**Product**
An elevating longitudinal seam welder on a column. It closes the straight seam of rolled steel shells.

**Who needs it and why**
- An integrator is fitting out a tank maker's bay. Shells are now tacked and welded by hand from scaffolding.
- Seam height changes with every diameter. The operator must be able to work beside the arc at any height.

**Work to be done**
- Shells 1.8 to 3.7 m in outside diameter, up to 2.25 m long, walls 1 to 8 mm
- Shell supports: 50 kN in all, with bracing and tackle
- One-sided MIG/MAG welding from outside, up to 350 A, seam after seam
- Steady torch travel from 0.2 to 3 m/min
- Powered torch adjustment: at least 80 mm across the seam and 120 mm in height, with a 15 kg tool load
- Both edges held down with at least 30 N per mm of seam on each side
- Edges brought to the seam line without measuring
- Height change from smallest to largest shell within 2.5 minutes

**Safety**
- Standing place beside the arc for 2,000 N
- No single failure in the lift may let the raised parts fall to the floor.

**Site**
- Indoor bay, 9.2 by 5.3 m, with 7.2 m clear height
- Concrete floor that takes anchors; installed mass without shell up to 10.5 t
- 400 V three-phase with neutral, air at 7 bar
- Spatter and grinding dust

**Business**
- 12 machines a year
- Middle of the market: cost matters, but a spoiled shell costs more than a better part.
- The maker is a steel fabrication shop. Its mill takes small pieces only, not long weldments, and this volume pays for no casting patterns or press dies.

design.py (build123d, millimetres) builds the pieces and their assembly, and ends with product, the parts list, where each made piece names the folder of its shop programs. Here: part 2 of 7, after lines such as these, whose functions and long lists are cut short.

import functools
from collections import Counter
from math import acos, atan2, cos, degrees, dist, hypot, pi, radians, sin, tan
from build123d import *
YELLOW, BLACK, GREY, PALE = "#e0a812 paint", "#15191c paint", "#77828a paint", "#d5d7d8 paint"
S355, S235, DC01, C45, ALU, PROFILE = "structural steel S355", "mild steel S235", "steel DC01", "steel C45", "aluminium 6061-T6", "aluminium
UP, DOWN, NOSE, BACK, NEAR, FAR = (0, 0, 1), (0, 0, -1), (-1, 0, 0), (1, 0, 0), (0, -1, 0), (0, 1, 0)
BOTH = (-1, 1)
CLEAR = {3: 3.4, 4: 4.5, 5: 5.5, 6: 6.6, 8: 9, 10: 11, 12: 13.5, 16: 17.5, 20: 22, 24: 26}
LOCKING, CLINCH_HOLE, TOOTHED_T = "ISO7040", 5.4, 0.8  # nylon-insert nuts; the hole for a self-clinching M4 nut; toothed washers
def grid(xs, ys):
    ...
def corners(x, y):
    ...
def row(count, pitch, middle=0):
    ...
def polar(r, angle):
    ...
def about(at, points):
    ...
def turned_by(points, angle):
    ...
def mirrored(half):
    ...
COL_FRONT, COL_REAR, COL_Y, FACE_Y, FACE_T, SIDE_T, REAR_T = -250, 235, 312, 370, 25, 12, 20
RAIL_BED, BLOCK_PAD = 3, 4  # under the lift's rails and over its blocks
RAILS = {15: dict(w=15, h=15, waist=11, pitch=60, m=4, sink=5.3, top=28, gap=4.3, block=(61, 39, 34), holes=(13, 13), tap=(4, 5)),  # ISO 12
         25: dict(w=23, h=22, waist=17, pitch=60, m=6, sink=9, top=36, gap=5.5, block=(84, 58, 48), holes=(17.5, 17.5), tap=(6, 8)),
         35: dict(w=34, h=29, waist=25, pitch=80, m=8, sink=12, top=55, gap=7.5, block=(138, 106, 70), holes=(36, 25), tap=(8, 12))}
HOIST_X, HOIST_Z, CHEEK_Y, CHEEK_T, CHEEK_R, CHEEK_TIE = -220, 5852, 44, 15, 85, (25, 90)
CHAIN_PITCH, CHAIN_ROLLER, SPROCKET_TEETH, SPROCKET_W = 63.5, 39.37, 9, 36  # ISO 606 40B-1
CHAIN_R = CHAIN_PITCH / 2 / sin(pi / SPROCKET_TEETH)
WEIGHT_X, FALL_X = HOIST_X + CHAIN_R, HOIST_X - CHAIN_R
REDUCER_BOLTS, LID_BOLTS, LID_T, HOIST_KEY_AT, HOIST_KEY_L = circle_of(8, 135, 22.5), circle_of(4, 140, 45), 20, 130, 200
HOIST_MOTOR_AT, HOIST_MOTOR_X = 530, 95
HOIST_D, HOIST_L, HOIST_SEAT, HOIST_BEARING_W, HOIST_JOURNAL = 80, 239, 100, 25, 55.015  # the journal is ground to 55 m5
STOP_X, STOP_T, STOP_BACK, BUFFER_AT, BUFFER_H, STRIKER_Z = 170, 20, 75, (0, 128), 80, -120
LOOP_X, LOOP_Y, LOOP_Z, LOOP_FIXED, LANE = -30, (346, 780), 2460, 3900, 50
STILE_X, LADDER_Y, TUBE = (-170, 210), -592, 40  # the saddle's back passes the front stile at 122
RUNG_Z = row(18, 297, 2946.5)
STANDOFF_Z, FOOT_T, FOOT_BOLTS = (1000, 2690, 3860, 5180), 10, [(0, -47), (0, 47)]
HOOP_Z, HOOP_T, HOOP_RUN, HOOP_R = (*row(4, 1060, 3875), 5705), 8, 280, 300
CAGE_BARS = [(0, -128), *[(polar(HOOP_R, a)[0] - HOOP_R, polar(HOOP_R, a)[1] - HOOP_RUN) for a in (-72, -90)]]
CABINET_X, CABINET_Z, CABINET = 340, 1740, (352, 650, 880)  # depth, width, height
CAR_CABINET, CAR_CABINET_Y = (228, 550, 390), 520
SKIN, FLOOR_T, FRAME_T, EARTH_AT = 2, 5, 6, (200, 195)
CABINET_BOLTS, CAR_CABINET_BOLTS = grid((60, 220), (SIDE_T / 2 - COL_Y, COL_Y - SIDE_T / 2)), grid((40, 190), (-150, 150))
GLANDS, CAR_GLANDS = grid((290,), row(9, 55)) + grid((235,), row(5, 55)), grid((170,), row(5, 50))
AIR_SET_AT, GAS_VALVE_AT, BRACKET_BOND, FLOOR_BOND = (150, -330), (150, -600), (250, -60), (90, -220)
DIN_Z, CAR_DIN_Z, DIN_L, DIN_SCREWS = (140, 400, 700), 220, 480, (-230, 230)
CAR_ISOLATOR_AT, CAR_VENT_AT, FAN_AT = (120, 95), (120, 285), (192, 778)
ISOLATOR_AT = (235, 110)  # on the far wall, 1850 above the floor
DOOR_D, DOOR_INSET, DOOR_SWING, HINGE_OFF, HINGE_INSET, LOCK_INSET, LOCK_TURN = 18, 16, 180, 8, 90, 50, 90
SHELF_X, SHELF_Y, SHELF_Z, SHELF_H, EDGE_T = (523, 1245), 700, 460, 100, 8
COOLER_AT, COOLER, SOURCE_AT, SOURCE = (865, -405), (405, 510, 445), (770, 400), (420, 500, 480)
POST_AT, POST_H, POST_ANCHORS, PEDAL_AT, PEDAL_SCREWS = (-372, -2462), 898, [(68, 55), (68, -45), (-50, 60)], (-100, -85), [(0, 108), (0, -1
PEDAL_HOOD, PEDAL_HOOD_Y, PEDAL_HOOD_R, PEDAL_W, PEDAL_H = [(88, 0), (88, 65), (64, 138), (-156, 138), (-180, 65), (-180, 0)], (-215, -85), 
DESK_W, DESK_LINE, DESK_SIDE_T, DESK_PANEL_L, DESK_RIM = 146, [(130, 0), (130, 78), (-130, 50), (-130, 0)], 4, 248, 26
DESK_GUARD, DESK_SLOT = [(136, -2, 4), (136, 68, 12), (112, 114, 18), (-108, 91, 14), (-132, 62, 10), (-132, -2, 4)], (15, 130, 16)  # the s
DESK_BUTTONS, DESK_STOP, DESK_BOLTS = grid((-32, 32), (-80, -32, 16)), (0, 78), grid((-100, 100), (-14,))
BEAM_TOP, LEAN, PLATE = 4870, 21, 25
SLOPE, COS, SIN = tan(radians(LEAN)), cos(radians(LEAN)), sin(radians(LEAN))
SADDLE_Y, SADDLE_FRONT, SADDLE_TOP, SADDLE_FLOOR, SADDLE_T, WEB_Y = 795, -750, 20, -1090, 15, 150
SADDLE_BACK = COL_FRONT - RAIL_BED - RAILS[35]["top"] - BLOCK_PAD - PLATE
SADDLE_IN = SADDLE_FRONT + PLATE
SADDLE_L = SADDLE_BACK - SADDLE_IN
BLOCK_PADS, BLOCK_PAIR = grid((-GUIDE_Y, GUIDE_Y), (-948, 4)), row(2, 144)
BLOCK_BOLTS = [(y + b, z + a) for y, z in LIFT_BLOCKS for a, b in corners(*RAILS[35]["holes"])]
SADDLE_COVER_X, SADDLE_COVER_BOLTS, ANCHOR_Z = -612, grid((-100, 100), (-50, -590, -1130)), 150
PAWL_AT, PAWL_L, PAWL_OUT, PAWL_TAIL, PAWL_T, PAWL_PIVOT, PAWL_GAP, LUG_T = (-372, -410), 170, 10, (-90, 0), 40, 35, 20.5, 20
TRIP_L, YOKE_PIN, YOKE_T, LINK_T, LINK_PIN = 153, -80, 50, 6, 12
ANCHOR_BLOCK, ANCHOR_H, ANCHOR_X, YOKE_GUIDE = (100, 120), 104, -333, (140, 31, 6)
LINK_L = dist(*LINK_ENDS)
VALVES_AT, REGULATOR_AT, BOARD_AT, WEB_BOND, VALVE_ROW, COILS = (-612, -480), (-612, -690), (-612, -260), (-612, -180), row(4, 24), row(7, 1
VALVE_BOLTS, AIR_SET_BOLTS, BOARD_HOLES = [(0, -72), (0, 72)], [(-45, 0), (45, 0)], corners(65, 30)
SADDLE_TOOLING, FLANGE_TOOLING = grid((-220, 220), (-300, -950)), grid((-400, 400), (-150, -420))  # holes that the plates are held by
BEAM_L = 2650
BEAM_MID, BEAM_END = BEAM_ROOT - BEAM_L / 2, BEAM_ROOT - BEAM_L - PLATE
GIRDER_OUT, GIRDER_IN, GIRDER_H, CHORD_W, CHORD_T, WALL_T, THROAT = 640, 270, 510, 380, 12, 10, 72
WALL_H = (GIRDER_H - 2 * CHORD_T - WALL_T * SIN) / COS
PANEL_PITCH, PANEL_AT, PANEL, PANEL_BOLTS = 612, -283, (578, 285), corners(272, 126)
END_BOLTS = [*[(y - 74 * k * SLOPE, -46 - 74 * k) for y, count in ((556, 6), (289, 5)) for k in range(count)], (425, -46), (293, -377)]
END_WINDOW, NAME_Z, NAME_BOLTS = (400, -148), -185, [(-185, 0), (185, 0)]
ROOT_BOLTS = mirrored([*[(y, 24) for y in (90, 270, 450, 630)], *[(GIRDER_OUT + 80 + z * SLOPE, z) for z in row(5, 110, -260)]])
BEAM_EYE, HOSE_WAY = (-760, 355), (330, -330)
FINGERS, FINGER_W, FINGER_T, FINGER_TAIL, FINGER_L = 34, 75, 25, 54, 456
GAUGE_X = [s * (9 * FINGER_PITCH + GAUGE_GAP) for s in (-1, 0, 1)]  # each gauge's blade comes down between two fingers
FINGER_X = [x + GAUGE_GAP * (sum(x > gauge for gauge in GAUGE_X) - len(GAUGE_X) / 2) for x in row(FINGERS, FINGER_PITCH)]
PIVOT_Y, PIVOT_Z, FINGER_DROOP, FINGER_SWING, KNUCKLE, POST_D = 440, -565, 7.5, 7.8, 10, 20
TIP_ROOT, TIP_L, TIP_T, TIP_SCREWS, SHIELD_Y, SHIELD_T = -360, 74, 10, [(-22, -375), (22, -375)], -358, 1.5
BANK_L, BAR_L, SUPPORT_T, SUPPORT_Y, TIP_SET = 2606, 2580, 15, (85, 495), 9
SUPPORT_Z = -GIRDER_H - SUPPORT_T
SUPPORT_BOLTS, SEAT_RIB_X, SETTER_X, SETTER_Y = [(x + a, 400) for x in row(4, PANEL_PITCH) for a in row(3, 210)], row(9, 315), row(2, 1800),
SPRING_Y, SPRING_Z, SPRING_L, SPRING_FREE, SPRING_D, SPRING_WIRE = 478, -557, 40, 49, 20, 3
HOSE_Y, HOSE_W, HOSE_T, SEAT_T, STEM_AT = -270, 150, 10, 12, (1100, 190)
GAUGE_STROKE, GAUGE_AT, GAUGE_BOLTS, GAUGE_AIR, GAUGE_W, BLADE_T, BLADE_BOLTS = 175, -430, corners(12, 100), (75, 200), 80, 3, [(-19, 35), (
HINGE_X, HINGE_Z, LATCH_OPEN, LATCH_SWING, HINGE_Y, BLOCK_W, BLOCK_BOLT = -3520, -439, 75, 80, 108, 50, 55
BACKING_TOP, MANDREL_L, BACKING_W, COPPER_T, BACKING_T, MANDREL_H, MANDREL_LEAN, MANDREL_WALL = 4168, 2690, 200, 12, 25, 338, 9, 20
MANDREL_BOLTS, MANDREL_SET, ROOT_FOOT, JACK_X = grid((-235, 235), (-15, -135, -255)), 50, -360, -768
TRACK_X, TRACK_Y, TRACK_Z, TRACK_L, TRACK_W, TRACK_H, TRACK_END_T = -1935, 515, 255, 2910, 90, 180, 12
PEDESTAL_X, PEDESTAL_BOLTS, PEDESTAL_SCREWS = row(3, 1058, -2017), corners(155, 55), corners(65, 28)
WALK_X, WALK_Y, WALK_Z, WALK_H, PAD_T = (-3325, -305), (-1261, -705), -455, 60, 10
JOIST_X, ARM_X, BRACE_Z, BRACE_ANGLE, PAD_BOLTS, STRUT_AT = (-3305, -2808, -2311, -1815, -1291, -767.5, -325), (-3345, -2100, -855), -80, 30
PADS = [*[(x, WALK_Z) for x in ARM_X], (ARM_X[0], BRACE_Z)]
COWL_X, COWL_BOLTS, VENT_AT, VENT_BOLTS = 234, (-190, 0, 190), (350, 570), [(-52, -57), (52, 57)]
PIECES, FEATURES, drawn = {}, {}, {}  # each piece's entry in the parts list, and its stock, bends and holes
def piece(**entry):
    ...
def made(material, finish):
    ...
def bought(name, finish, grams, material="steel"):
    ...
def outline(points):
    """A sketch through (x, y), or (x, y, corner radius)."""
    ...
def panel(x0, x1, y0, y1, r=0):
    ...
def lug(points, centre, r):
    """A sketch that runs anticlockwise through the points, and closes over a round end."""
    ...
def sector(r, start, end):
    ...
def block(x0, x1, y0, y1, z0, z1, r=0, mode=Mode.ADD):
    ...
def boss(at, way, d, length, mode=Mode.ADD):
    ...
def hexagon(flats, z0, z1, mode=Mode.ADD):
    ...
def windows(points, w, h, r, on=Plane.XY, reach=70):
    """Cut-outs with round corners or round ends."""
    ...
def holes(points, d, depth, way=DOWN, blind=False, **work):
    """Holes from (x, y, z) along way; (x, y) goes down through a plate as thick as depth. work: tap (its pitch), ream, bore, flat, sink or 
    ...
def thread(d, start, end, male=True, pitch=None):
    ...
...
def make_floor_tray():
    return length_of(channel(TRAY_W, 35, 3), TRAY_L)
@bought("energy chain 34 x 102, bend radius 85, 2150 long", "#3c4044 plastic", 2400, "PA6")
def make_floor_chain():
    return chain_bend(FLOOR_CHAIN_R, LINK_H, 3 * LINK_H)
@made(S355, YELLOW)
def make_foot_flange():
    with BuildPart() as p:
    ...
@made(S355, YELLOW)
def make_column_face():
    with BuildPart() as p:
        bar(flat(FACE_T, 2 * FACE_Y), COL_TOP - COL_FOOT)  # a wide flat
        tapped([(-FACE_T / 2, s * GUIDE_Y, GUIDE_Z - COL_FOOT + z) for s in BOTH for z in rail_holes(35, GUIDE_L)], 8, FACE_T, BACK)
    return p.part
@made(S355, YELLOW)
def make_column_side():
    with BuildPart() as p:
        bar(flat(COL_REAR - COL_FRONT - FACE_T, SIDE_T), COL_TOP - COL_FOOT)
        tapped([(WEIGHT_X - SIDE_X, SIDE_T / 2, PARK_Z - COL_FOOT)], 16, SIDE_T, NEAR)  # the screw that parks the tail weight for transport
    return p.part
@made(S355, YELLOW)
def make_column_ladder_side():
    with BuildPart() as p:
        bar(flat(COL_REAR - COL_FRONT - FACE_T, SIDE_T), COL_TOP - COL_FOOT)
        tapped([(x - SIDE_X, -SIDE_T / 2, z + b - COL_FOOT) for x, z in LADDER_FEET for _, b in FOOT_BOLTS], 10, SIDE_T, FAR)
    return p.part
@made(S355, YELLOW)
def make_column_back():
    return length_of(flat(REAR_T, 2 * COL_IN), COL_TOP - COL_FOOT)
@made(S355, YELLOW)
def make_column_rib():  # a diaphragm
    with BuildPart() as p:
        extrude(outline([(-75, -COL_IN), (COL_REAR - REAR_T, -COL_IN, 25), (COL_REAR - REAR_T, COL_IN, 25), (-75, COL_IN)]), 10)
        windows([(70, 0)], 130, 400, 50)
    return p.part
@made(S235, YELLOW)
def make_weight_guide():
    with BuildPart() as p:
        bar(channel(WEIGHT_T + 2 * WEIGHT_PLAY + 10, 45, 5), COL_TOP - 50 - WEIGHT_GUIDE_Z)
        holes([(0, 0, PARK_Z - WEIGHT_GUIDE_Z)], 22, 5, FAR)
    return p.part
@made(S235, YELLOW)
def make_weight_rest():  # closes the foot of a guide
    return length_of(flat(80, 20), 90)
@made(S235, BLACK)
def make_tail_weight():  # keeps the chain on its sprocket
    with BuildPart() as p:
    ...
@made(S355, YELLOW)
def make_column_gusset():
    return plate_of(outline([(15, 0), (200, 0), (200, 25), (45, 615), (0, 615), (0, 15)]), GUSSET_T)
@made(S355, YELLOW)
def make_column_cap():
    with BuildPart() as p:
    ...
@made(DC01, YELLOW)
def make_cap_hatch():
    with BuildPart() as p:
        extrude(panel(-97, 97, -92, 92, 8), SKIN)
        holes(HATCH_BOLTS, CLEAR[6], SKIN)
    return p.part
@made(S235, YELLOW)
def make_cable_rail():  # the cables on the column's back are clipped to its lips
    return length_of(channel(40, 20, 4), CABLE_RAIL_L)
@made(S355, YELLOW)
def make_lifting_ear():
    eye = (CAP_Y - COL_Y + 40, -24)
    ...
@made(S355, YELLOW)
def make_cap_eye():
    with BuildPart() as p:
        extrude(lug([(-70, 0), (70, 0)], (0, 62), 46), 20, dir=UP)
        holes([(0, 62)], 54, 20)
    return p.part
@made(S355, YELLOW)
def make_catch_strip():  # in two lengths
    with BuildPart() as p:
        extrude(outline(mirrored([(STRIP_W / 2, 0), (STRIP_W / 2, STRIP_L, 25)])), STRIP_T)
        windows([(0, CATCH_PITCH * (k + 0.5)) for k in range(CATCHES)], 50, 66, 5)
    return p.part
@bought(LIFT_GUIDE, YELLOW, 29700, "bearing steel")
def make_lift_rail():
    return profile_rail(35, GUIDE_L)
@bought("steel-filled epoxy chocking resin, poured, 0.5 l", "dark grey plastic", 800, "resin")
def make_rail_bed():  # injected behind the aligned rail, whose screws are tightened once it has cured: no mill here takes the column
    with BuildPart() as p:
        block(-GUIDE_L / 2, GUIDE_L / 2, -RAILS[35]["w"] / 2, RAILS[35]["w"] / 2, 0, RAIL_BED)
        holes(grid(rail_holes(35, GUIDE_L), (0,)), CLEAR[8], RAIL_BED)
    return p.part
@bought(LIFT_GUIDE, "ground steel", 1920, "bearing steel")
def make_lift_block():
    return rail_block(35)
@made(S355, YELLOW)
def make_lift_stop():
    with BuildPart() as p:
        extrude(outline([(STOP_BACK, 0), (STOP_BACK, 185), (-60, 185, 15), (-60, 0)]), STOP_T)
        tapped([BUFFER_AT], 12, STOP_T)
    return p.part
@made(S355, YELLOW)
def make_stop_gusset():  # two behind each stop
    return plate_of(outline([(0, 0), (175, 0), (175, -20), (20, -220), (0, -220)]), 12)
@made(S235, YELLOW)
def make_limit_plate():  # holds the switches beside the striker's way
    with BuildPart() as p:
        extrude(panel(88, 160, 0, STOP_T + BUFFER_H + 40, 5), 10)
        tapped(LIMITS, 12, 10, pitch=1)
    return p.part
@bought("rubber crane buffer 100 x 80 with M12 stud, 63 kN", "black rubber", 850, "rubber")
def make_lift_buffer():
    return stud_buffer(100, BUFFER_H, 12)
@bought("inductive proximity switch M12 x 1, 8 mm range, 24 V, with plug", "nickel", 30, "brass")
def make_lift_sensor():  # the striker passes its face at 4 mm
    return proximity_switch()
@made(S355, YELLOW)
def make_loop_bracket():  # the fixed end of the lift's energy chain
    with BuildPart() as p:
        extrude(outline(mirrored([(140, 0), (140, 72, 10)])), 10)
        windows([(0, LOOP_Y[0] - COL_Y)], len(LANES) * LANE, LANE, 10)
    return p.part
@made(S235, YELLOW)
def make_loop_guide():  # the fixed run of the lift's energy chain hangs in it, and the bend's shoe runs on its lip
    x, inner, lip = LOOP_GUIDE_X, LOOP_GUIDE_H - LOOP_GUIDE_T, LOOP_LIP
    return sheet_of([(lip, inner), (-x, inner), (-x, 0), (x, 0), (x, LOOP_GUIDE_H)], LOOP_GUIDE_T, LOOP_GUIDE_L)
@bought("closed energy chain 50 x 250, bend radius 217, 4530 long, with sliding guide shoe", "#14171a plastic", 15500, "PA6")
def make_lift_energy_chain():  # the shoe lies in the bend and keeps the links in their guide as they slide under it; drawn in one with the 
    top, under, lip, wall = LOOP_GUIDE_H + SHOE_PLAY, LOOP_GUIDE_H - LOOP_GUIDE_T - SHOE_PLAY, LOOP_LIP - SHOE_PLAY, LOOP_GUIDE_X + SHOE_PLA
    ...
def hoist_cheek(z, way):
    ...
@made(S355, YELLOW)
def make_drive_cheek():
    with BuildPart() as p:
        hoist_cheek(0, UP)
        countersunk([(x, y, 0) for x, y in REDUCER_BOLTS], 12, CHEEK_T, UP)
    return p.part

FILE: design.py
@made(S355, YELLOW)
def make_bearing_cheek():
    with BuildPart() as p:
        hoist_cheek(CHEEK_T, DOWN)
        holes(REDUCER_BOLTS, 14, CHEEK_T)  # the key for the reducer's screws passes here
        tapped(LID_BOLTS, 8, CHEEK_T)
    return p.part


@made(S355, YELLOW)
def make_cheek_tie():  # welded between the cheeks, which are then bored in line, and go on the column as one bracket
    return length_of(flat(*CHEEK_TIE), 2 * CHEEK_Y)


@made(S355, YELLOW)
def make_bearing_lid():  # takes the part of the bearing that stands out of the cheek
    with BuildPart() as p:
        extrude(panel(-63, 63, -63, 63, 14), LID_T)
        holes([(0, 0)], 86, LID_T)
        holes([(0, 0, LID_T)], HOIST_SEAT, HOIST_BEARING_W - CHEEK_T, blind=True, bore=True)
        holes(LID_BOLTS, CLEAR[8], LID_T)
    return p.part


HOIST = "planetary gearbox with worm stage 800:1, 4.3 kN m, hollow shaft 80 with two keyways, with brake motor 400 V 1.1 kW and encoder"


@bought(HOIST, BLACK, 68000, "cast iron")
def make_hoist_gearbox():
    with BuildPart() as p:
        turned([(HOIST_SEAT - 0.05, -10), (HOIST_SEAT - 0.05, 0), (178, 0), (178, 40), (168, 44), (168, 62), (178, 66), (178, 150), (170, 152), (170, 160), (178, 162), (178, 250), (160, 268), (130, 280),
                (130, 380), (152, 390), (152, 450), (178, 455), (178, 570), (160, 582), (120, 582), (120, 595)], [(94, -10), (94, 5), (115, 5), (115, 125), (0, 125), (0, 595)])
        boss((60, -10, HOIST_MOTOR_AT), BACK, 110, HOIST_MOTOR_X - 60)
        tapped([(x, y, 0) for x, y in REDUCER_BOLTS], 12, 26, UP)
    return p.part


@bought(HOIST, BLACK, 16000, "aluminium")
def make_hoist_motor():
    with BuildPart() as p:
        turned([(140, 0), (140, 12), (124, 14), (124, 150), (146, 150), (146, 240), (126, 255)])  # brake, encoder and fan lie under the cowl
        with Locations((0, 0, 85)):
            with PolarLocations(65, 20):
                Box(14, 4, 125)
        block(-45, 45, -115, -55, 20, 110, 8)  # terminal box
    return p.part


@bought(HOIST, "steel", 5400)
def make_hoist_output():  # the shaft's end floats 3 mm off its floor
    with BuildPart() as p:
        turned([(114.9, 5), (114.9, 125)], [(HOIST_D, 5), (HOIST_D, 114), (0, 114), (0, 125)])
        keyway(HOIST_D, 0, 114, twin=True)
    return p.part


@made("alloy steel 42CrMo4", "oiled steel")
def make_hoist_shaft():
    with BuildPart() as p:
        turned([(53, 0), (HOIST_JOURNAL, 1), (HOIST_JOURNAL, 25), (66, 25), (66, 26), (HOIST_D - 2, 26), (HOIST_D - 0.02, 27), (HOIST_D - 0.02, HOIST_L - 1), (HOIST_D - 2, HOIST_L)])
        for s in BOTH:
            key_seat(HOIST_D, HOIST_KEY_AT, HOIST_KEY_L, s)  # both keys run through both hubs: 160 MPa in the sprocket at the working 3.4 kN m
    return p.part


@bought("round-ended feather key 22 x 14 x 200", "steel", 470)
def make_hoist_key():
    return parallel_key(HOIST_D, HOIST_KEY_L)


@bought("sprocket 40B-1, 9 teeth, hardened and tempered, bore 80, two keyways 22", "#2f6fb0 paint", 7800)
def make_lift_sprocket():
    with BuildPart() as p:
        boss((0, 0, 0.5 - CHEEK_Y), UP, 120, 2 * CHEEK_Y - 1)
        with BuildSketch():
            Circle(CHAIN_R + 8)
            with PolarLocations(CHAIN_R, SPROCKET_TEETH):
                Circle(CHAIN_ROLLER / 2 + 0.1, mode=Mode.SUBTRACT)
                Polygon((-8, -17.5), (10, -27), (10, 27), (-8, 17.5), align=None, mode=Mode.SUBTRACT)
        extrude(amount=SPROCKET_W / 2, both=True)
        Hole(HOIST_D / 2)
        keyway(HOIST_D, -CHEEK_Y, CHEEK_Y, twin=True)
    return p.part


def anchor_bolt(reach, threaded):
    with BuildPart() as p:
        block(-26, 26, -35, 35, 30, 85, 4)
        boss((0, 0, 30), DOWN, 24, 30 + reach)
        boss((0, -41, 58), FAR, 22.9, 82)
        thread(24, (0, 0, threaded - reach), (0, 0, -reach))
    return p.part


@bought("chain anchor bolt M24 x 75, grade 10.9, for 40B-1, with pin", "blackened steel", 1500)
def make_chain_anchor():
    return anchor_bolt(45, 73)


@bought("chain anchor bolt M24 x 325, grade 10.9, for 40B-1, with load-measuring pin 60 kN, 24 V, 4 to 20 mA", "blackened steel", 2400)
def make_boom_anchor():  # slides in its block; chain and links keep it from unscrewing
    return anchor_bolt(295, 60)


# ---------------------------------------------------------------- ladder and cage
SQUARE = hollow(TUBE, TUBE, 2)


@made(S235, BLACK)
def make_stile():
    return length_of(SQUARE, RUNG_Z[-1] - RUNG_Z[0] + TUBE)


@made(S235, BLACK)
def make_rung():
    return length_of(hollow(25, 25, 2), STILE_X[1] - STILE_X[0] - TUBE)


@made(S235, BLACK)
def make_ladder_stay():
    return length_of(SQUARE, -LADDER_Y - TUBE / 2 - COL_Y - FOOT_T)


@made(S235, BLACK)
def make_ladder_pad():
    with BuildPart() as p:
        extrude(panel(-25, 25, -65, 65, 5), FOOT_T)
        holes([(0, 0), *FOOT_BOLTS], CLEAR[10], FOOT_T)
    return p.part


@made(S235, BLACK)
def make_cage_hoop():
    with BuildPart() as p:
        extrude(outline([(20, 0), (20, -HOOP_RUN - HOOP_R - 20, HOOP_R + 20), (-HOOP_R - 35, -HOOP_RUN - HOOP_R - 20),
                         (-HOOP_R - 35, -HOOP_RUN - HOOP_R + 20), (-20, -HOOP_RUN - HOOP_R + 20, HOOP_R - 20), (-20, 0)]), HOOP_T)
        holes(CAGE_BARS, 28.4, HOOP_T)
    return p.part


@made(S235, BLACK)
def make_cage_bar():
    return length_of(pipe(28, 2), HOOP_Z[-1] - HOOP_Z[0] + HOOP_T)


@bought("round tube plug 28", "black plastic", 4, "HDPE")
def make_round_plug():  # its holding ribs are drawn as a plain shank
    with BuildPart() as p:
        turned([(23, -12), (24.1, -10), (24.1, 0), (28, 0), (27, 3)], [(20, -12), (20, 0), (0, 0), (0, 3)])
    return p.part


@bought("square tube plug 40", "black plastic", 8, "HDPE")
def make_square_plug():
    half = TUBE / 2
    with BuildPart() as p:
        block(-half, half, -half, half, 0, 3, 4)
        block(1.95 - half, half - 1.95, 1.95 - half, half - 1.95, -12, 0, 2)  # its holding ribs are drawn as a plain shank
        block(4 - half, half - 4, 4 - half, half - 4, -12, 0, 1, Mode.SUBTRACT)
    return p.part


# ---------------------------------------------------------------- shelf and cabinets; a cabinet's back lies at x = 0
@made(S355, BLACK)
def make_shelf_arm():
    reach = SHELF_X[0] - EDGE_T - COL_REAR
    return plate_of(outline([(0, -80), (reach, -80), (reach, 20), (reach - 35, 240), (0, 240)]), 15)


@made(S235, BLACK)
def make_shelf():
    with BuildPart() as p:
        folded([(SHELF_Y, -SHELF_H), (SHELF_Y, 0), (-SHELF_Y, 0), (-SHELF_Y, -SHELF_H)], 5, SHELF_X[1] - SHELF_X[0])
        holes([(y, 0, x - SHELF_X[0]) for x, y in UNIT_BOLTS], CLEAR[8], 5, NEAR)
    return p.part


@made(S235, BLACK)
def make_shelf_edge():
    return plate_of(panel(-SHELF_Y, SHELF_Y, -SHELF_H, 15, 4), EDGE_T)


@made(S235, BLACK)
def make_shelf_rib():
    return length_of(flat(10, 80), SHELF_X[1] - SHELF_X[0])


def unit_feet(size):
    return [(s * (size[0] / 2 + 12), 0) for s in BOTH]


UNIT_BOLTS = [(at[0] + x, at[1] + y) for at, size in ((COOLER_AT, COOLER), (SOURCE_AT, SOURCE)) for x, y in unit_feet(size)]


def cased_unit(size):
    x, y, h = size[0] / 2, size[1] / 2, size[2]
    with BuildPart() as p:
        block(-x, x, -y, y, 0, h, 8)
        for plane, half in ((Plane.XZ, x), (Plane.YZ, y)):
            extrude(plane * outline(mirrored([(half - 45, 0), (half - 70, 30)])), 300, both=True, mode=Mode.SUBTRACT)
        block(-x - 24, x + 24, -15, 15, 0, 3)  # the strap that it is bolted down by
        block(-60, 60, -15, 15, 3, 30)
        holes(unit_feet(size), CLEAR[8], 3)
    return p.part


@bought("water cooler for torch and backing, 230 V 0.3 kW", YELLOW, 32000)
def make_water_cooler():
    return cased_unit(COOLER)


@bought("MIG/MAG inverter power source 400 A, 400 V", YELLOW, 48000)
def make_power_source():
    return cased_unit(SOURCE)


@made(S355, YELLOW)
def make_cabinet_bracket():
    gap = CABINET_X - COL_REAR
    with BuildPart() as p:
        extrude(outline([(0, -1040), (285, -1040), (325, -620), (370, -240), (370, 0), (gap, 0), (gap, 900), (0, 900)]), 12)
        tapped([(gap + x, 0, 6) for x, y in CABINET_BOLTS if y > 0], 6, 14, NEAR, blind=True)
        tapped(about(AIR_SET_AT, AIR_SET_BOLTS) + about(GAS_VALVE_AT, AIR_SET_BOLTS), 5, SIDE_T)
        tapped([BRACKET_BOND], 8, SIDE_T)
    return p.part


def cabinet_wrap(size):
    depth, half = size[0], size[1] / 2
    folded([(depth, half), (0, half), (0, -half), (depth, -half)], SKIN, size[2] - FLOOR_T - SKIN)


def cabinet_vent(size, x, z, s):
    wall = s * size[1] / 2
    windows([(x, z - FLOOR_T)], 90, 100, 8, Plane.XZ.offset(-wall), 5)
    holes([(x - s * a, wall, z + b - FLOOR_T) for a, b in VENT_BOLTS], CLINCH_HOLE, SKIN, (0, -s, 0))


def cabinet_plan(size):
    return cheek_of([(size[0], size[1] / 2), (0, size[1] / 2), (0, -size[1] / 2), (size[0], -size[1] / 2)], SKIN)


def cabinet_floor(size, bolts, glands):
    with BuildPart() as p:
        extrude(cabinet_plan(size), FLOOR_T)
        holes(bolts, CLEAR[6], FLOOR_T)
        tapped(glands, 25, FLOOR_T, pitch=1.5)
        tapped([FLOOR_BOND], 8, FLOOR_T)
    return p.part


def lock_at(size):
    return LOCK_INSET - size[1] / 2, 0


def stud_at(size):
    return EARTH_AT[0], EARTH_AT[1] - size[2] / 2


def cabinet_frame(size):
    with BuildPart() as p:
        extrude(panel(-size[1] / 2, size[1] / 2, 0, size[2]), FRAME_T)
        windows([(0, size[2] / 2)], size[1] - 56, size[2] - 56, 10)
    return p.part


def cabinet_front(size):
    """A door with its four edges folded in"""
    w, h, r, rim = size[1] / 2 - DOOR_INSET, size[2] / 2 - DOOR_INSET, bend_radius(SKIN), SKIN - DOOR_D
    relief = r + SKIN + 0.5
    with BuildPart() as p:
        for plane, half, along in ((Plane.XZ, w, h), (Plane.YZ, h, w)):
            extrude(plane * outline(mirrored([(half - SKIN, 0, r), (half - SKIN, rim), (half, rim), (half, SKIN, r + SKIN)])), along - relief, both=True)
        windows(grid(row(size[1] // 125, 110), row(4, 14, 64 - h) + row(4, 14, h - 64)), 90, 5, 2.5)  # air comes in below and leaves above
        holes([stud_at(size)], 6, SKIN)
        holes([lock_at(size)], 22.3, SKIN)
    drawn.update(pan=(w, h, DOOR_D, relief), t=SKIN, radius=r)
    return p.part


DOOR_HINGE = "weld-on door hinge 13 x 60, captive pin, with friction washer"


@bought(DOOR_HINGE, YELLOW, 38)
def make_frame_hinge():
    with BuildPart() as p:
        boss((0, 0, 0), DOWN, 13, 30)
        block(-4, 4, 0, HINGE_OFF, -30, -1)
        turned([(6, 0), (6, 22), (8, 22), (8, 26)])
    return p.part


@bought(DOOR_HINGE, YELLOW, 28)
def make_door_hinge():
    with BuildPart() as p:
        turned([(13, 0), (13, 30)], [(6.06, 0), (6.06, 21.9), (8.2, 21.9), (8.2, 26.2), (0, 26.2), (0, 30)])
        block(-HINGE_OFF, -5, -4, 4, 1, 30)
    return p.part


DOOR_LOCK, CAM_FACE = "quarter-turn cabinet lock, 22 mm fixing, with detent, stops and cam 35", SKIN - DOOR_D - FRAME_T


@bought(DOOR_LOCK, "chrome", 70, "zinc")
def make_door_lock():
    with BuildPart() as p:
        turned([(28, CAM_FACE + 0.1), (28, 0), (22, 0), (22, 10)], [(12.06, CAM_FACE + 0.1), (12.06, 2), (17, 2), (17, 10)])
        extrude(Pos(0, 0, CAM_FACE) * sector(11.2, -15, LOCK_TURN + 15), 4.2, dir=UP, mode=Mode.SUBTRACT)  # the way of the stop lug
        thread(22, (0, 0, 0), (0, 0, 10), pitch=1.5)
    return p.part


@bought(DOOR_LOCK, "zinc steel", 40)
def make_lock_cam():  # turns behind the cabinet's frame
    with BuildPart() as p:
        block(-35, 12, -10, 10, CAM_FACE - 3, CAM_FACE, 5)
        turned([(12, CAM_FACE), (12, 2.05), (16.5, 2.05), (16.5, 4)])
        block(-4, 4, -4, 4, 4, 10)  # for the 8 mm square key
        extrude(Pos(0, 0, CAM_FACE) * sector(11, -15, 15), 4, dir=UP)
    return p.part


@made(DC01, YELLOW)
def make_cabinet_shell():
    with BuildPart() as p:
        cabinet_wrap(CABINET)
        cabinet_vent(CABINET, *FAN_AT, -1)
        holes([(0, y, z - FLOOR_T) for y, z in grid(DIN_SCREWS, DIN_Z)], CLINCH_HOLE, SKIN, BACK)
        holes([(ISOLATOR_AT[0], CABINET[1] / 2, ISOLATOR_AT[1] - FLOOR_T)], 22.3, SKIN, NEAR)
    return p.part


@made(S235, YELLOW)
def make_cabinet_floor():
    return cabinet_floor(CABINET, CABINET_BOLTS, GLANDS)


@made(DC01, YELLOW)
def make_cabinet_roof():
    return plate_of(cabinet_plan(CABINET), SKIN)


@made(S235, YELLOW)
def make_cabinet_frame():
    return cabinet_frame(CABINET)


@made(DC01, YELLOW)
def make_cabinet_front():
    return cabinet_front(CABINET)


@made(DC01, YELLOW)
def make_car_cabinet_shell():
    with BuildPart() as p:
        cabinet_wrap(CAR_CABINET)
        holes([(0, y, CAR_DIN_Z - FLOOR_T) for y in DIN_SCREWS], CLINCH_HOLE, SKIN, BACK)
        holes([(CAR_ISOLATOR_AT[0], CAR_CABINET[1] / 2, CAR_ISOLATOR_AT[1] - FLOOR_T)], 22.3, SKIN, NEAR)
        cabinet_vent(CAR_CABINET, *CAR_VENT_AT, 1)
    return p.part


@made(S235, YELLOW)
def make_car_cabinet_floor():
    return cabinet_floor(CAR_CABINET, CAR_CABINET_BOLTS, CAR_GLANDS)


@made(DC01, YELLOW)
def make_car_cabinet_roof():
    return plate_of(cabinet_plan(CAR_CABINET), SKIN)


@made(S235, YELLOW)
def make_car_cabinet_frame():
    return cabinet_frame(CAR_CABINET)


@made(DC01, YELLOW)
def make_car_cabinet_front():
    return cabinet_front(CAR_CABINET)


@bought("cabinet filter fan 80 mm, 24 V 3 W, 45 m3/h", "black plastic", 250, "ABS")
def make_cabinet_fan():  # its rotor is not drawn
    with BuildPart() as p:
        block(-60, 60, -65, 65, 0, 4, 4)
        block(-44, 44, -49, 49, -45, 0, 8)
        windows(grid((0,), row(7, 11)), 76, 6, 3)
        holes(VENT_BOLTS, CLEAR[4], 4)
    return p.part


@piece(bought="STUD M6x16")
def make_earth_stud():
    return length_of(dict(type="round", d=6), 16)


@bought("cable gland M25 x 1.5, with a sealing insert for its cables", "grey plastic", 20, "PA6")
def make_gland():
    with BuildPart() as p:
        turned([(25, -8), (25, 0), (29, 0), (29, 22), (24, 28)])
        hexagon(30, 0, 6)
        Hole(9.5)
        thread(25, (0, 0, 0), (0, 0, -8), pitch=1.5)
    return p.part


@bought("top-hat rail EN 60715 35 x 7.5, 480 long", "zinc steel", 160)
def make_din_rail():
    with BuildPart() as p:
        extrude(Plane.YZ * outline(mirrored([(13.5, 0), (13.5, 6.5), (17.5, 6.5), (17.5, 7.5), (12.5, 7.5), (12.5, 1)])), DIN_L / 2, both=True)
        holes(grid(DIN_SCREWS, (0,)), CLEAR[4], 1)
    return p.part


def din_device(w, h, depth):
    """A case that clips on a 35 mm top-hat rail, with a row of terminals on each shoulder"""
    with BuildPart() as p:
        extrude(Plane.YZ * outline(mirrored([(17.5, 7.5), (17.5, 6.5), (16.8, 6.5), (16.8, 3), (h / 2, 3), (h / 2, depth - 20), (h / 2 - 18, depth - 20), (h / 2 - 18, depth)])), w / 2, both=True)
        holes([(x, y, depth - 20) for x, y in grid(row(int(w // 16), 15), (9 - h / 2, h / 2 - 9))], 5, 4)
    return p.part


@bought("circuit breaker 3-pole 40 A, rail clip", "white plastic", 360, "PA6")
def make_breaker():
    return din_device(54, 85, 75)


@bought("circuit breaker 3-pole 10 A, rail clip", "white plastic", 360, "PA6")
def make_drive_breaker():
    return din_device(54, 85, 75)


@bought("circuit breaker 2-pole 6 A, rail clip", "white plastic", 240, "PA6")
def make_control_breaker():
    return din_device(36, 85, 75)


@bought("electronic fuse 24 V, six channels of 1 to 10 A, rail clip", "grey plastic", 170, "PC")
def make_fuse_module():
    return din_device(45, 90, 115)


@bought("braking resistor 400 ohm 300 W in a guard, with thermal switch, rail clip", "aluminium", 900, "aluminium")
def make_braking_resistor():
    return din_device(60, 215, 80)


@bought("power supply 230 V to 24 V 20 A, rail clip", "aluminium", 1300, "aluminium")
def make_power_supply():
    return din_device(85, 125, 130)


@bought("PLC 24 V, 24 inputs, 16 outputs, fieldbus, rail clip", "dark grey plastic", 550, "PC")
def make_controller():
    return din_device(130, 100, 80)


@bought("two-channel safety relay 24 V, rail clip", "yellow plastic", 200, "PA6")
def make_safety_relay():
    return din_device(22.5, 100, 115)


@bought("safety contact block, coil 24 V, two paths of 10 A with doubled, force-guided contacts, rail clip", "yellow plastic", 190, "PA6")
def make_stop_relay():
    return din_device(22.5, 100, 115)


@bought("contactor 3-pole 40 A, coil 24 V, rail clip", "grey plastic", 520, "PA6")
def make_contactor():
    return din_device(45, 85, 100)


@bought("frequency inverter 400 V 1.5 kW with brake output, rail clip", "dark grey plastic", 1400, "PC")
def make_inverter():
    return din_device(72, 175, 145)


@bought("frequency inverter 400 V 0.37 kW, rail clip", "dark grey plastic", 900, "PC")
def make_car_inverter():
    return din_device(72, 145, 125)


@bought("servo drive 230 V 400 W, rail clip", "black plastic", 1000, "PC")
def make_servo_drive():
    return din_device(50, 160, 140)


@bought("terminal row 18 x 10 mm2 with earth terminals, rail clip", "grey plastic", 350, "PA6")
def make_terminal_row():
    return din_device(190, 60, 50)


def panel_device(*head):
    """A switch for a 22.3 mm hole (IEC 60947-5-1), its contacts behind the panel; drawn as one piece"""
    turned([(20, -40), (20, -14), (22, -14), (22, 0), *head])
    thread(22, (0, 0, 0), (0, 0, -14), pitch=1.5)


@bought("main isolator 3-pole 63 A, 22 mm fixing", "black plastic", 220, "PA6")
def make_isolator():
    with BuildPart() as p:
        panel_device((50, 0), (50, 18))
        block(-32, 32, -42, 42, 0, 5, 5)
        block(-7, 7, -32, 32, 18, 34, 4)
    return p.part


@bought("push button 22 mm, 24 V, 1 NO", "#d8dadc plastic", 35, "PA6")
def make_push_button():
    with BuildPart() as p:
        panel_device((29.5, 0), (29.5, 9), (23, 10), (23, 13))
    return p.part


@bought("latching mushroom emergency stop switch, 22 mm fixing, two channels", "red plastic", 56, "PA6")
def make_emergency_stop():
    with BuildPart() as p:
        panel_device((29.5, 0), (29.5, 11), (20, 11), (20, 20), (40, 22), (40, 33), (28, 39))
    return p.part


@bought("panel nut M22 x 1.5", "grey plastic", 4, "PA6")
def make_panel_nut():
    with BuildPart() as p:
        boss((0, 0, 0), UP, 29, 6)
        tapped([(0, 0)], 22, 6, pitch=1.5)
    return p.part


# ---------------------------------------------------------------- floor post with pedal
@made(S235, YELLOW)
def make_post_foot():
    with BuildPart() as p:
        left, right = PEDAL_HOOD[-1][0] - 1, PEDAL_HOOD[0][0] + 1
        extrude(outline([(left, PEDAL_HOOD_Y[0], 2), (right, PEDAL_HOOD_Y[0], 2), (right, 78, 10), (-68, 78, 10), (-100, 35), (-170, 35, 10), (-170, PEDAL_HOOD_Y[1] + 15), (left, PEDAL_HOOD_Y[1] + 4)]), 10)
        holes([(0, 0)], 30, 10)
        holes(POST_ANCHORS, CLEAR[8], 10)  # M8 floor anchors take a blow on the stop button
        tapped([(PEDAL_AT[0] + x, PEDAL_AT[1] + y) for x, y in PEDAL_SCREWS], 5, 10)
    return p.part


@made(S235, YELLOW)
def make_pedal_hood():
    return sheet_of(PEDAL_HOOD, 3, PEDAL_HOOD_Y[1] - PEDAL_HOOD_Y[0], PEDAL_HOOD_R)


@made(S235, YELLOW)
def make_pedal_hood_back():
    left, right = row(2, PEDAL_W + 2, PEDAL_AT[0])
    return plate_of(cheek_of(PEDAL_HOOD, 3, (left, 0), (left, PEDAL_H + 1, 15), (right, PEDAL_H + 1, 15), (right, 0), radius=PEDAL_HOOD_R), 3)


@bought("foot switch, momentary, 10 A 250 V", YELLOW, 900, "aluminium")
def make_foot_switch():  # drawn as one piece
    with BuildPart() as p:
        block(-60, 60, -118, 118, 0, 4, 8)
        extrude(Plane.XZ * outline(mirrored([(PEDAL_W / 2, 0), (PEDAL_W / 2, PEDAL_H, 14)])), 98, dir=FAR)  # the contacts' housing
        fillet([e for e in p.edges() if abs(e.center().Y - 98) < 0.1 and e.center().Z > 10], 10)
        extrude(Plane.YZ * outline([(-98, 4), (0, 4), (0, 42), (-98, 24, 6)]), 45, both=True)  # treadle
        holes(PEDAL_SCREWS, CLEAR[5], 4)
    return p.part


@made(S235, BLACK)
def make_control_post():
    with BuildPart() as p:
        bar(pipe(45, 3), POST_H - 10)
        holes([(0, 22.5, 40)], 22, 8, NEAR)
    return p.part


@bought("rubber cable grommet 22", "black rubber", 2, "rubber")
def make_post_grommet():
    return cable_bush(22, 18)


DESK_LEAN = degrees(atan2(DESK_LINE[1][1] - DESK_LINE[2][1], DESK_LINE[1][0] - DESK_LINE[2][0]))
DESK_MID = (DESK_LINE[1][1] + DESK_LINE[2][1]) / 2


@made(DC01, YELLOW)
def make_desk_tray():
    (back, _), (_, high), (near, low), _ = DESK_LINE
    with BuildPart() as p:
        folded([(near, low - 1), (near, 0), (back, 0), (back, high - 1)], SKIN, DESK_W)
        holes([(0, 0, DESK_W / 2)], 22, SKIN, FAR)
    return p.part


@made(S235, BLACK)
def make_desk_side():  # rises over the panel as a guard for the buttons, with a hand slot
    over, length, high = DESK_SLOT
    with BuildPart() as p:
        extrude(outline(DESK_GUARD), DESK_SIDE_T)
        windows([(0, over)], length, high, high / 2, Plane((0, DESK_MID), x_dir=(*polar(1, DESK_LEAN), 0)))
        holes(about((0, DESK_MID), turned_by(DESK_BOLTS, DESK_LEAN)), CLEAR[4], DESK_SIDE_T)
    return p.part


@made(DC01, BLACK)
def make_desk_panel():
    half, mid = DESK_W / 2, DESK_PANEL_L / 2
    with BuildPart() as p:
        folded([(half, SKIN - DESK_RIM), (half, SKIN), (-half, SKIN), (-half, SKIN - DESK_RIM)], SKIN, DESK_PANEL_L)
        holes([(x, SKIN, mid - y) for x, y in (*DESK_BUTTONS, DESK_STOP)], 22.3, SKIN, NEAR)
        for s in BOTH:
            holes([(s * half, z, mid - y) for y, z in DESK_BOLTS], CLINCH_HOLE, SKIN, (-s, 0, 0))
    return p.part


# ---------------------------------------------------------------- saddle
def flank(top, z):
    """The point at height z on a side that leans in from the half width top."""
    return top + z * SLOPE, z

MANDREL_DROP = BACKING_TOP - BEAM_TOP
FRONT_FOOT = SADDLE_FLOOR - 2 * SADDLE_T


@made(S355, BLACK)
def make_saddle_back():
    with BuildPart() as p:
        half, narrow = ANCHOR_BLOCK[1] / 2, PAWL_GAP + 1.5
        slot = [(half, ANCHOR_Z), (half, -245, 12), (32, -245), (32, -330, 5), (narrow, -330), (narrow, PAWL_AT[1] - 220, 12)]  # for anchor block, yoke, links and pawl
        extrude(outline(mirrored([(*flank(SADDLE_Y, SADDLE_FLOOR - 100), 30), (SADDLE_Y, 0), (SADDLE_Y, ANCHOR_Z, 15), *slot])), PLATE)
        windows([(560, -140)], 170, 130, 30)  # cables and hoses
        holes(SADDLE_TOOLING, CLEAR[6], PLATE)
        counterbored([(y, z, 0) for y, z in BLOCK_BOLTS], 8, PLATE, UP, deep=10)
    return p.part


@bought("steel-filled epoxy chocking resin, poured, 0.1 l", "dark grey plastic", 140, "resin")
def make_block_pad():  # injected between the aligned saddle and two guide blocks, whose screws are tightened once it has cured: no mill here takes the saddle
    with BuildPart() as p:
        extrude(panel(-140, 140, -38, 38, 5), BLOCK_PAD)
        holes([b for x in BLOCK_PAIR for b in about((x, 0), corners(*RAILS[35]["holes"]))], CLEAR[8], BLOCK_PAD)
    return p.part


@made(S355, BLACK)
def make_saddle_front():
    with BuildPart() as p:
        extrude(outline(mirrored([(*flank(SADDLE_Y, FRONT_FOOT), 15), (*flank(SADDLE_Y, 50), 25)])), PLATE)
        windows([(0, -385)], 270, 480, 30)  # the way to the pawl
        windows([(0, MANDREL_DROP - 170)], 130, 170, 30)
        windows(mirrored([HOSE_WAY]), 70, 70, 35)
        holes([(y, z) for y, z in BLOCK_BOLTS if z < 0], 16, PLATE)  # the guide blocks' screws pass here
        tapped(ROOT_BOLTS, 16, PLATE)
        tapped([(y, z + MANDREL_DROP) for y, z in MANDREL_BOLTS], 24, PLATE)
        tapped([STRUT_AT], 16, PLATE)
    return p.part


@made(S355, BLACK)
def make_saddle_top():
    with BuildPart() as p:
        extrude(panel(0, SADDLE_L, -SADDLE_Y, SADDLE_Y), SADDLE_T)
        windows([(SADDLE_L, 0)], 2 * YOKE_T + 30, 116, 8)  # the anchor's yoke
        windows([(SADDLE_L - 75, 620)], 100, 130, 25)  # cables to the track
    return p.part


@made(S355, BLACK)
def make_saddle_floor():
    half = round(flank(SADDLE_Y, SADDLE_FLOOR)[0]) + 3
    return plate_of(panel(0, SADDLE_L, -half, half), SADDLE_T)


@made(S355, BLACK)
def make_saddle_web():
    with BuildPart() as p:
        extrude(panel(SADDLE_IN, SADDLE_BACK, SADDLE_FLOOR, SADDLE_TOP - SADDLE_T), WALL_T)
        windows(grid((SADDLE_BACK - 115,), row(3, 340, -540)), 90, 270, 40)
        holes([PAWL_AT], 52, WALL_T)  # the pawl's pivot and its socket pass here
        tapped(about(VALVES_AT, VALVE_BOLTS) + about(REGULATOR_AT, AIR_SET_BOLTS), 5, WALL_T)
        tapped(about(BOARD_AT, BOARD_HOLES), 3, WALL_T)
        tapped([WEB_BOND], 8, WALL_T)
    return p.part


@made(S355, BLACK)
def make_saddle_side():
    with BuildPart() as p:
        extrude(panel(SADDLE_IN - SADDLE_COVER_X, SADDLE_BACK - SADDLE_COVER_X, SADDLE_FLOOR / COS, (SADDLE_TOP - SADDLE_T - WALL_T * SIN) / COS), WALL_T)
        windows([(0, -530)], 160, 780, 30)
        tapped(SADDLE_COVER_BOLTS, 6, WALL_T)
    return p.part


@made(DC01, YELLOW)
def make_saddle_cover():
    with BuildPart() as p:
        extrude(panel(-133, 133, -1160, -10, 5), SKIN)
        windows(grid((-25,), row(3, 46, -380)), 180, 20, 10)
        holes(SADDLE_COVER_BOLTS, CLEAR[6], SKIN)
    return p.part


@made(S355, BLACK)
def make_anchor_block():  # welded into the top of the saddle back's slot
    with BuildPart() as p:
        bar(flat(*ANCHOR_BLOCK), ANCHOR_H)
        holes([(FALL_X - ANCHOR_X, 0)], 24.5, ANCHOR_H)
    return p.part


@made(S235, BLACK)
def make_yoke_guide():  # ties the slot, and takes the links' side thrust off the anchor bolt
    return length_of(channel(*YOKE_GUIDE), 120)


# Fall catch. The chain's pull holds the yoke's horns up against the anchor block, and the links hold the pawl out of the catch strip.
# When chain, keys or gearing fail the pull falls under 9 kN: the spring drives the yoke down and the pawl 20 mm into a window, without air or current.
@made(S355, "oiled steel")
def make_anchor_yoke():
    with BuildPart() as p:
        extrude(outline(mirrored([(PAWL_T / 2, YOKE_PIN - 18), (PAWL_T / 2, -55, 5), (52, -55, 10), (52, TRIP_L), (30, TRIP_L), (30, 0, 4)])), YOKE_T)
        tapped([(0, 0, YOKE_T / 2)], 24, 44, NEAR, blind=True)
        holes([(PAWL_T / 2, YOKE_PIN, YOKE_T / 2)], LINK_PIN, PAWL_T, NOSE, ream=True)
    return p.part


@bought("die spring ISO 10243 extra heavy 50 x 25, free length 203, 187 N/mm", YELLOW, 1500, "spring steel")
def make_trip_spring():  # 9.3 kN as fitted, 6.2 kN with the pawl in
    return length_of(pipe(49, 12), TRIP_L)


@made(S355, "oiled steel")
def make_pawl_link():
    with BuildPart() as p:
        with BuildSketch():
            SlotCenterPoint((LINK_L / 2, 0), (0, 0), 30)
        extrude(amount=LINK_T)
        holes([(0, 0), (LINK_L, 0)], LINK_PIN, LINK_T, ream=True)
    return p.part


@made(S355, BLACK)
def make_loop_arm():  # carries the energy chain and meets the lift's buffers
    with BuildPart() as p:
        extrude(outline([(SADDLE_BACK + PLATE, 390), (COL_REAR, 390, 15), (COL_REAR, 480, 15), (LOOP_X + 135, 825, 15), (LOOP_X - 135, 825), (SADDLE_BACK + PLATE, SADDLE_Y - 10)]), SADDLE_TOP)
        windows([(-90, 590)], 260, 220, 50)
    return p.part


@made(S355, BLACK)
def make_striker_rib():  # under the loop arm; it bears the whole boom on either buffer
    root = SADDLE_BACK + PLATE
    return plate_of(outline([(root, 0), (root, -400), (STOP_X - 100, STRIKER_Z + STOP_T), (COL_REAR, STRIKER_Z + STOP_T), (COL_REAR, 0)]), STOP_T)


@made(S355, BLACK)
def make_striker_pad():
    return length_of(flat(100, STOP_T), 2 * (COL_REAR - STOP_X))


@made(S355, BLACK)
def make_jack_block():
    with BuildPart() as p:
        bar(flat(50, 100), 40)
        tapped([(JACK_X - SADDLE_FRONT + 25, 0)], 24, 40)
    return p.part


@made(S355, BLACK)
def make_pawl_lug():
    back = SADDLE_BACK - PAWL_AT[0]
    with BuildPart() as p:
        extrude(lug([(back, -150), (back, 130)], (0, 0), 52), LUG_T, dir=UP)
        holes([(0, 0)], PAWL_PIVOT, LUG_T, flat=True)
    return p.part


@made("wear steel 450 HB", "oiled steel")
def make_pawl():  # its nose stands on a window's sill and against the column's face
    nose = COL_FRONT - PAWL_AT[0]
    with BuildPart() as p:
        extrude(outline([(-108, -16, 12), (-35, -30, 15), (76, -PAWL_L), (nose, -PAWL_L), (nose, -145), (96, -130, 10), (30, 48, 30), (-108, 16, 12)]), PAWL_T)
        holes([(0, 0)], PAWL_PIVOT, PAWL_T, bore=True)
        holes([PAWL_TAIL], LINK_PIN + 0.1, PAWL_T)
    return p.part


@bought("valve island with two pressure zones: three 5/3 closed-centre valves and one 5/2, seven coils 24 V 2 W", "aluminium", 1100, "aluminium")
def make_valve_island():
    with BuildPart() as p:
        block(-45, 45, -80, 80, 0, 25, 3)
        for y in VALVE_ROW:
            block(-60, 60, y - 10, y + 10, 25, 60)
        holes(VALVE_BOLTS, CLEAR[5], 25)
    return p.part


def valve_body():
    block(-55, 55, -20, 20, 0, 25, 3)
    block(-26, 26, -26, 26, 5, 60, 5)
    holes(AIR_SET_BOLTS, CLEAR[5], 25)


@bought("air service unit G1/4, 10 bar: lockable shut-off and dump valve, filter, regulator with gauge, pressure switch 24 V", "grey plastic", 800, "aluminium")
def make_air_set():  # on the far cabinet bracket, within reach from the floor
    with BuildPart() as p:
        valve_body()
        boss((0, -26, 33), NEAR, 44, 80)
        boss((0, 26, 33), FAR, 36, 50)
        boss((0, 0, 60), UP, 42, 22)
    return p.part


@bought("gas solenoid valve G1/4, 24 V 4 W, with flowmeter to 30 l/min", "brass", 450, "brass")
def make_gas_valve():  # switches the backing gas
    with BuildPart() as p:
        valve_body()
        boss((0, -26, 33), NEAR, 30, 40)
        boss((0, 26, 33), FAR, 24, 100)
    return p.part


@bought("proportional pressure regulator G1/4, 0.1 to 8 bar, 24 V 4 W", "grey plastic", 400, "aluminium")
def make_clamp_regulator():  # feeds the two hoses alone, and is set from the console
    with BuildPart() as p:
        valve_body()
        block(-25, 25, 26, 85, 6, 56, 4)
    return p.part


BOARD, BOARD_T = (140, 70), 1.6


@made("FR4", "green")
def make_valve_board():  # fuse, flyback diodes and lamps for the valves' seven coils, and plugs for the clamp regulator and the latch's reed switches
    with BuildPart() as p:
        extrude(panel(-BOARD[0] / 2, BOARD[0] / 2, -BOARD[1] / 2, BOARD[1] / 2), BOARD_T)
        holes(BOARD_HOLES, 3.2, BOARD_T)
    return p.part


@bought("hexagon standoff M3 x 10, male and female", "brass", 2, "brass")
def make_board_standoff():
    with BuildPart() as p:
        hexagon(5.5, 0, 10)
        boss((0, 0, 0), DOWN, 3, 6)
        thread(3, (0, 0, 0), (0, 0, -6))
        tapped([(0, 0, 10)], 3, 7)
    return p.part


# ---------------------------------------------------------------- clamping beam: two girders, one the other turned about
@made(S355, YELLOW)
def make_beam_flange():
    with BuildPart() as p:
        extrude(outline(mirrored([(*flank(SADDLE_Y, SUPPORT_Z), 15), (*flank(SADDLE_Y, 50), 25)])), PLATE)
        windows(mirrored([HOSE_WAY]), 70, 70, 35)
        holes(FLANGE_TOOLING, CLEAR[6], PLATE)
        counterbored(ROOT_BOLTS, 16, PLATE)
    return p.part


def girder_top():
    extrude(panel(-BEAM_L / 2, BEAM_L / 2, GIRDER_OUT - CHORD_W, GIRDER_OUT), CHORD_T)
    holes([BEAM_EYE], CLEAR[20], CHORD_T)


@made(S355, YELLOW)
def make_girder_top():
    with BuildPart() as p:
        girder_top()
    return p.part


@made(S355, YELLOW)
def make_track_girder_top():
    with BuildPart() as p:
        girder_top()
        tapped([b for x in PEDESTAL_X for b in about((x - BEAM_MID, TRACK_Y), PEDESTAL_BOLTS)], 12, CHORD_T)
    return p.part


@made(S355, YELLOW)
def make_girder_floor():
    with BuildPart() as p:
        extrude(panel(-BEAM_L / 2, BEAM_L / 2, THROAT, THROAT + CHORD_W), CHORD_T)
        windows([STEM_AT], 24, 52, 12)
        windows(SUPPORT_BOLTS, CLEAR[12], CLEAR[12] + 2 * TIP_SET, CLEAR[12] / 2)
    return p.part


GAUGES = [(-x - (GAUGE_W + BLADE_T) / 2, GAUGE_AT) for x in GAUGE_X]


def trough_wall():
    extrude(panel(-BEAM_L / 2, BEAM_L / 2, -CHORD_T / COS - WALL_H, -CHORD_T / COS), WALL_T)


@made(S355, YELLOW)
def make_trough_wall():
    with BuildPart() as p:
        trough_wall()
    return p.part


@made(S355, YELLOW)
def make_gauge_wall():
    with BuildPart() as p:
        trough_wall()
        tapped([b for x, y in GAUGES for b in about((x, y + 120), GAUGE_BOLTS)], 5, WALL_T)
        holes(about(GAUGE_AIR, GAUGES), 20, WALL_T)
    return p.part


PANELS = grid(row(4, PANEL_PITCH), (PANEL_AT,))


def outer_wall():
    foot = (CHORD_T - GIRDER_H) / COS
    extrude(panel(-BEAM_L / 2, BEAM_L / 2, foot, foot + WALL_H), WALL_T)
    windows(PANELS, PANEL[0] - 80, PANEL[1] - 80, 40)
    tapped([b for at in PANELS for b in about(at, PANEL_BOLTS)], 6, WALL_T)


def on_wall(x, z):
    """Where a platform pad lies on the near wall, its outer face centred at height z."""
    return x - BEAM_MID, (z + PAD_T * SIN) / COS


@made(S355, YELLOW)
def make_girder_wall():
    with BuildPart() as p:
        outer_wall()
    return p.part


@made(S355, YELLOW)
def make_platform_girder_wall():
    with BuildPart() as p:
        outer_wall()
        tapped([b for at in PADS for b in about(on_wall(*at), PAD_BOLTS)], 10, WALL_T)
    return p.part


@made(DC01, BLACK)
def make_beam_cover():
    with BuildPart() as p:
        extrude(panel(-PANEL[0] / 2, PANEL[0] / 2, -PANEL[1] / 2, PANEL[1] / 2, 4), SKIN)
        holes(PANEL_BOLTS, CLEAR[6], SKIN)
    return p.part


def girder_room():
    inner, outer = GIRDER_IN + WALL_T / COS, GIRDER_OUT - WALL_T / COS
    return outline([(*flank(y, z), 8) for y, z in ((inner, -CHORD_T), (outer, -CHORD_T), (outer, CHORD_T - GIRDER_H), (inner, CHORD_T - GIRDER_H))])


@made(S355, YELLOW)
def make_girder_rib():
    with BuildPart() as p:
        extrude(girder_room(), WALL_T)
        windows([(357, -255)], 170, 260, 85)
    return p.part


@made(S355, YELLOW)
def make_girder_end():
    with BuildPart() as p:
        extrude(girder_room(), 20)
        windows([END_WINDOW], 115, 45, 6)
        tapped(END_BOLTS, 12, 20)
    return p.part


HINGE_BOLTS = grid((-HINGE_Y - BLOCK_W / 2, HINGE_Y + BLOCK_W / 2), (HINGE_Z - BLOCK_BOLT, HINGE_Z + BLOCK_BOLT))


@made(S355, YELLOW)
def make_end_plate():
    with BuildPart() as p:
        extrude(outline(mirrored([(50, -630, 45), (110, SUPPORT_Z, 40), (*flank(GIRDER_OUT + 10, SUPPORT_Z), 60), (GIRDER_OUT + 10, 0, 6), (255, 0), (235, -28)])), PLATE)
        windows(mirrored([END_WINDOW]), 115, 45, 6)
        counterbored(mirrored(END_BOLTS), 12, PLATE)
        tapped(HINGE_BOLTS + about((0, MANDREL_SET), HINGE_BOLTS), 20, PLATE)  # the upper set serves the raised mandrel
        tapped(about((0, NAME_Z), NAME_BOLTS), 6, PLATE)
        holes([(0, -585)], 16, PLATE)
    return p.part


@made(DC01, BLACK)
def make_name_plate():
    with BuildPart() as p:
        with BuildSketch():
            SlotOverall(435, 105)
        extrude(amount=SKIN)
        holes(NAME_BOLTS, CLEAR[6], SKIN)
    return p.part


@bought("eye bolt DIN580 M20, 1200 kg", "blackened steel", 450)
def make_eye_bolt():
    with BuildPart() as p:
        turned([(20, -30), (20, 0), (40, 0), (36, 12)])
        with Locations(Location((0, 0, 37), (90, 0, 0))):
            Torus(28, 8)
        thread(20, (0, 0, 0), (0, 0, -30))
    return p.part


# ---------------------------------------------------------------- finger banks
def drooped(y, z):
    """A point of the open finger, given from its pivot, in the girder's y and z."""
    a = radians(FINGER_DROOP)
    return PIVOT_Y + y * cos(a) - z * sin(a), PIVOT_Z + y * sin(a) + z * cos(a)


def under_stem(z):
    """How far along the open finger the hose's stem passes the height z."""
    return (STEM_AT[1] - drooped(0, z)[0]) / cos(radians(FINGER_DROOP))


# At 8 bar a bank's tips take 106 kN, 55 inboard of the plate's edge. That pries with 19 kN at the screws, 315 outboard of the edge,
# and the bank weighs 3 kN; twelve M12 of grade 8.8, at 30 kN each, draw the plate solid against the girder with 360 kN.
@made(S355, BLACK)
def make_support_plate():  # with its screws slackened through the beam's side openings, two studs slide it to set the tips
    with BuildPart() as p:
        extrude(panel(-BANK_L / 2, BANK_L / 2, *SUPPORT_Y, 5), SUPPORT_T)
        tapped(SUPPORT_BOLTS, 12, SUPPORT_T)
        countersunk(grid(FINGER_X, (PIVOT_Y,)), 8, SUPPORT_T)
        holes([STEM_AT], 12.5, SUPPORT_T)
        holes([(x, SPRING_Y, 0) for x in FINGER_X], SPRING_D + 2, SPRING_Z + SPRING_L - SUPPORT_Z, UP, blind=True, flat=True)
        tapped([(x, SUPPORT_Y[1], SUPPORT_T / 2) for x in SETTER_X], 10, 20, NEAR, blind=True)
    return p.part


@made(S235, BLACK)
def make_setting_bracket():
    with BuildPart() as p:
        bar(dict(type="angle", w=100, h=50, wall=8), 60)
        holes([(0, 19.5, 30)], CLEAR[10], 8, BACK)
    return p.part


@bought("threaded stud DIN 976 M10 x 100", "zinc steel", 50)
def make_setting_stud():
    with BuildPart() as p:
        boss((0, 0, -18), UP, 10, 100)
        thread(10, (0, 0, -18), (0, 0, 82))
    return p.part


@made(C45, "oiled steel")
def make_knuckle_post():  # one for each finger
    high = SUPPORT_Z - PIVOT_Z
    with BuildPart() as p:
        bar(dict(type="round", d=POST_D), high + 12)
        tapped([(0, 0, 0)], 8, 18, UP, blind=True)
        holes([(-POST_D / 2, 0, high)], KNUCKLE + 0.2, POST_D, BACK)
    return p.part


@made(C45, "bright steel")
def make_knuckle_bar():  # greased; each finger rocks on it by itself
    with BuildPart() as p:
        bar(dict(type="round", d=KNUCKLE), BANK_L)
        holes([(KNUCKLE / 2, 0, x + BANK_L / 2) for x in BAR_STOPS], 4, KNUCKLE, NOSE)
    return p.part


BAR_STOPS = [s * (BAR_L / 2 + 5) for s in BOTH]


def spring_pin(d, length):  # drawn closed to its hole; it is sold 0.4 to 0.8 larger
    with BuildPart() as p:
        turned([(d - 1, -length / 2), (d, 1 - length / 2), (d, length / 2)], [(0.6 * d, -length / 2), (0.6 * d, length / 2)])
    return p.part


@bought("spring pin ISO8752 4 x 20", "blackened steel", 1.3, "spring steel")
def make_bar_stop_pin():
    return spring_pin(4, 20)


@made(ALU, "aluminium")
def make_finger():
    a, y, z = radians(FINGER_DROOP), SPRING_Y - PIVOT_Y, SPRING_Z + 12 - PIVOT_Z
    post = Vector(0, *polar(1, 180 - FINGER_DROOP - FINGER_SWING / 2))  # its way at half stroke
    with BuildPart() as p:
        bar(flat(FINGER_W, FINGER_T), FINGER_L, end=-45)
        holes([(-FINGER_W / 2, 0, FINGER_TAIL)], KNUCKLE + 0.2, FINGER_W, BACK)
        holes([tuple(Vector(0, 0, FINGER_TAIL) - post * 16)], POST_D + 2.5, 32, tuple(post), flat=True)
        holes([(x, -FINGER_T / 2, FINGER_TAIL - at) for x, at in TIP_SCREWS], CLEAR[5], FINGER_T, FAR)
        mouth = (0, z * cos(a) - y * sin(a), FINGER_TAIL - y * cos(a) - z * sin(a))
        holes([mouth], SPRING_D + 2, 12, (0, -cos(a), sin(a)), blind=True, flat=True)  # the spring stands upright in it
    return p.part


@made("copper", "copper")
def make_finger_tip():
    with BuildPart() as p:
        bar(flat(FINGER_W, TIP_T), TIP_L, end=-30)
        tapped([(x, -TIP_T / 2, TIP_ROOT - y) for x, y in TIP_SCREWS], 5, TIP_T, FAR)
    return p.part
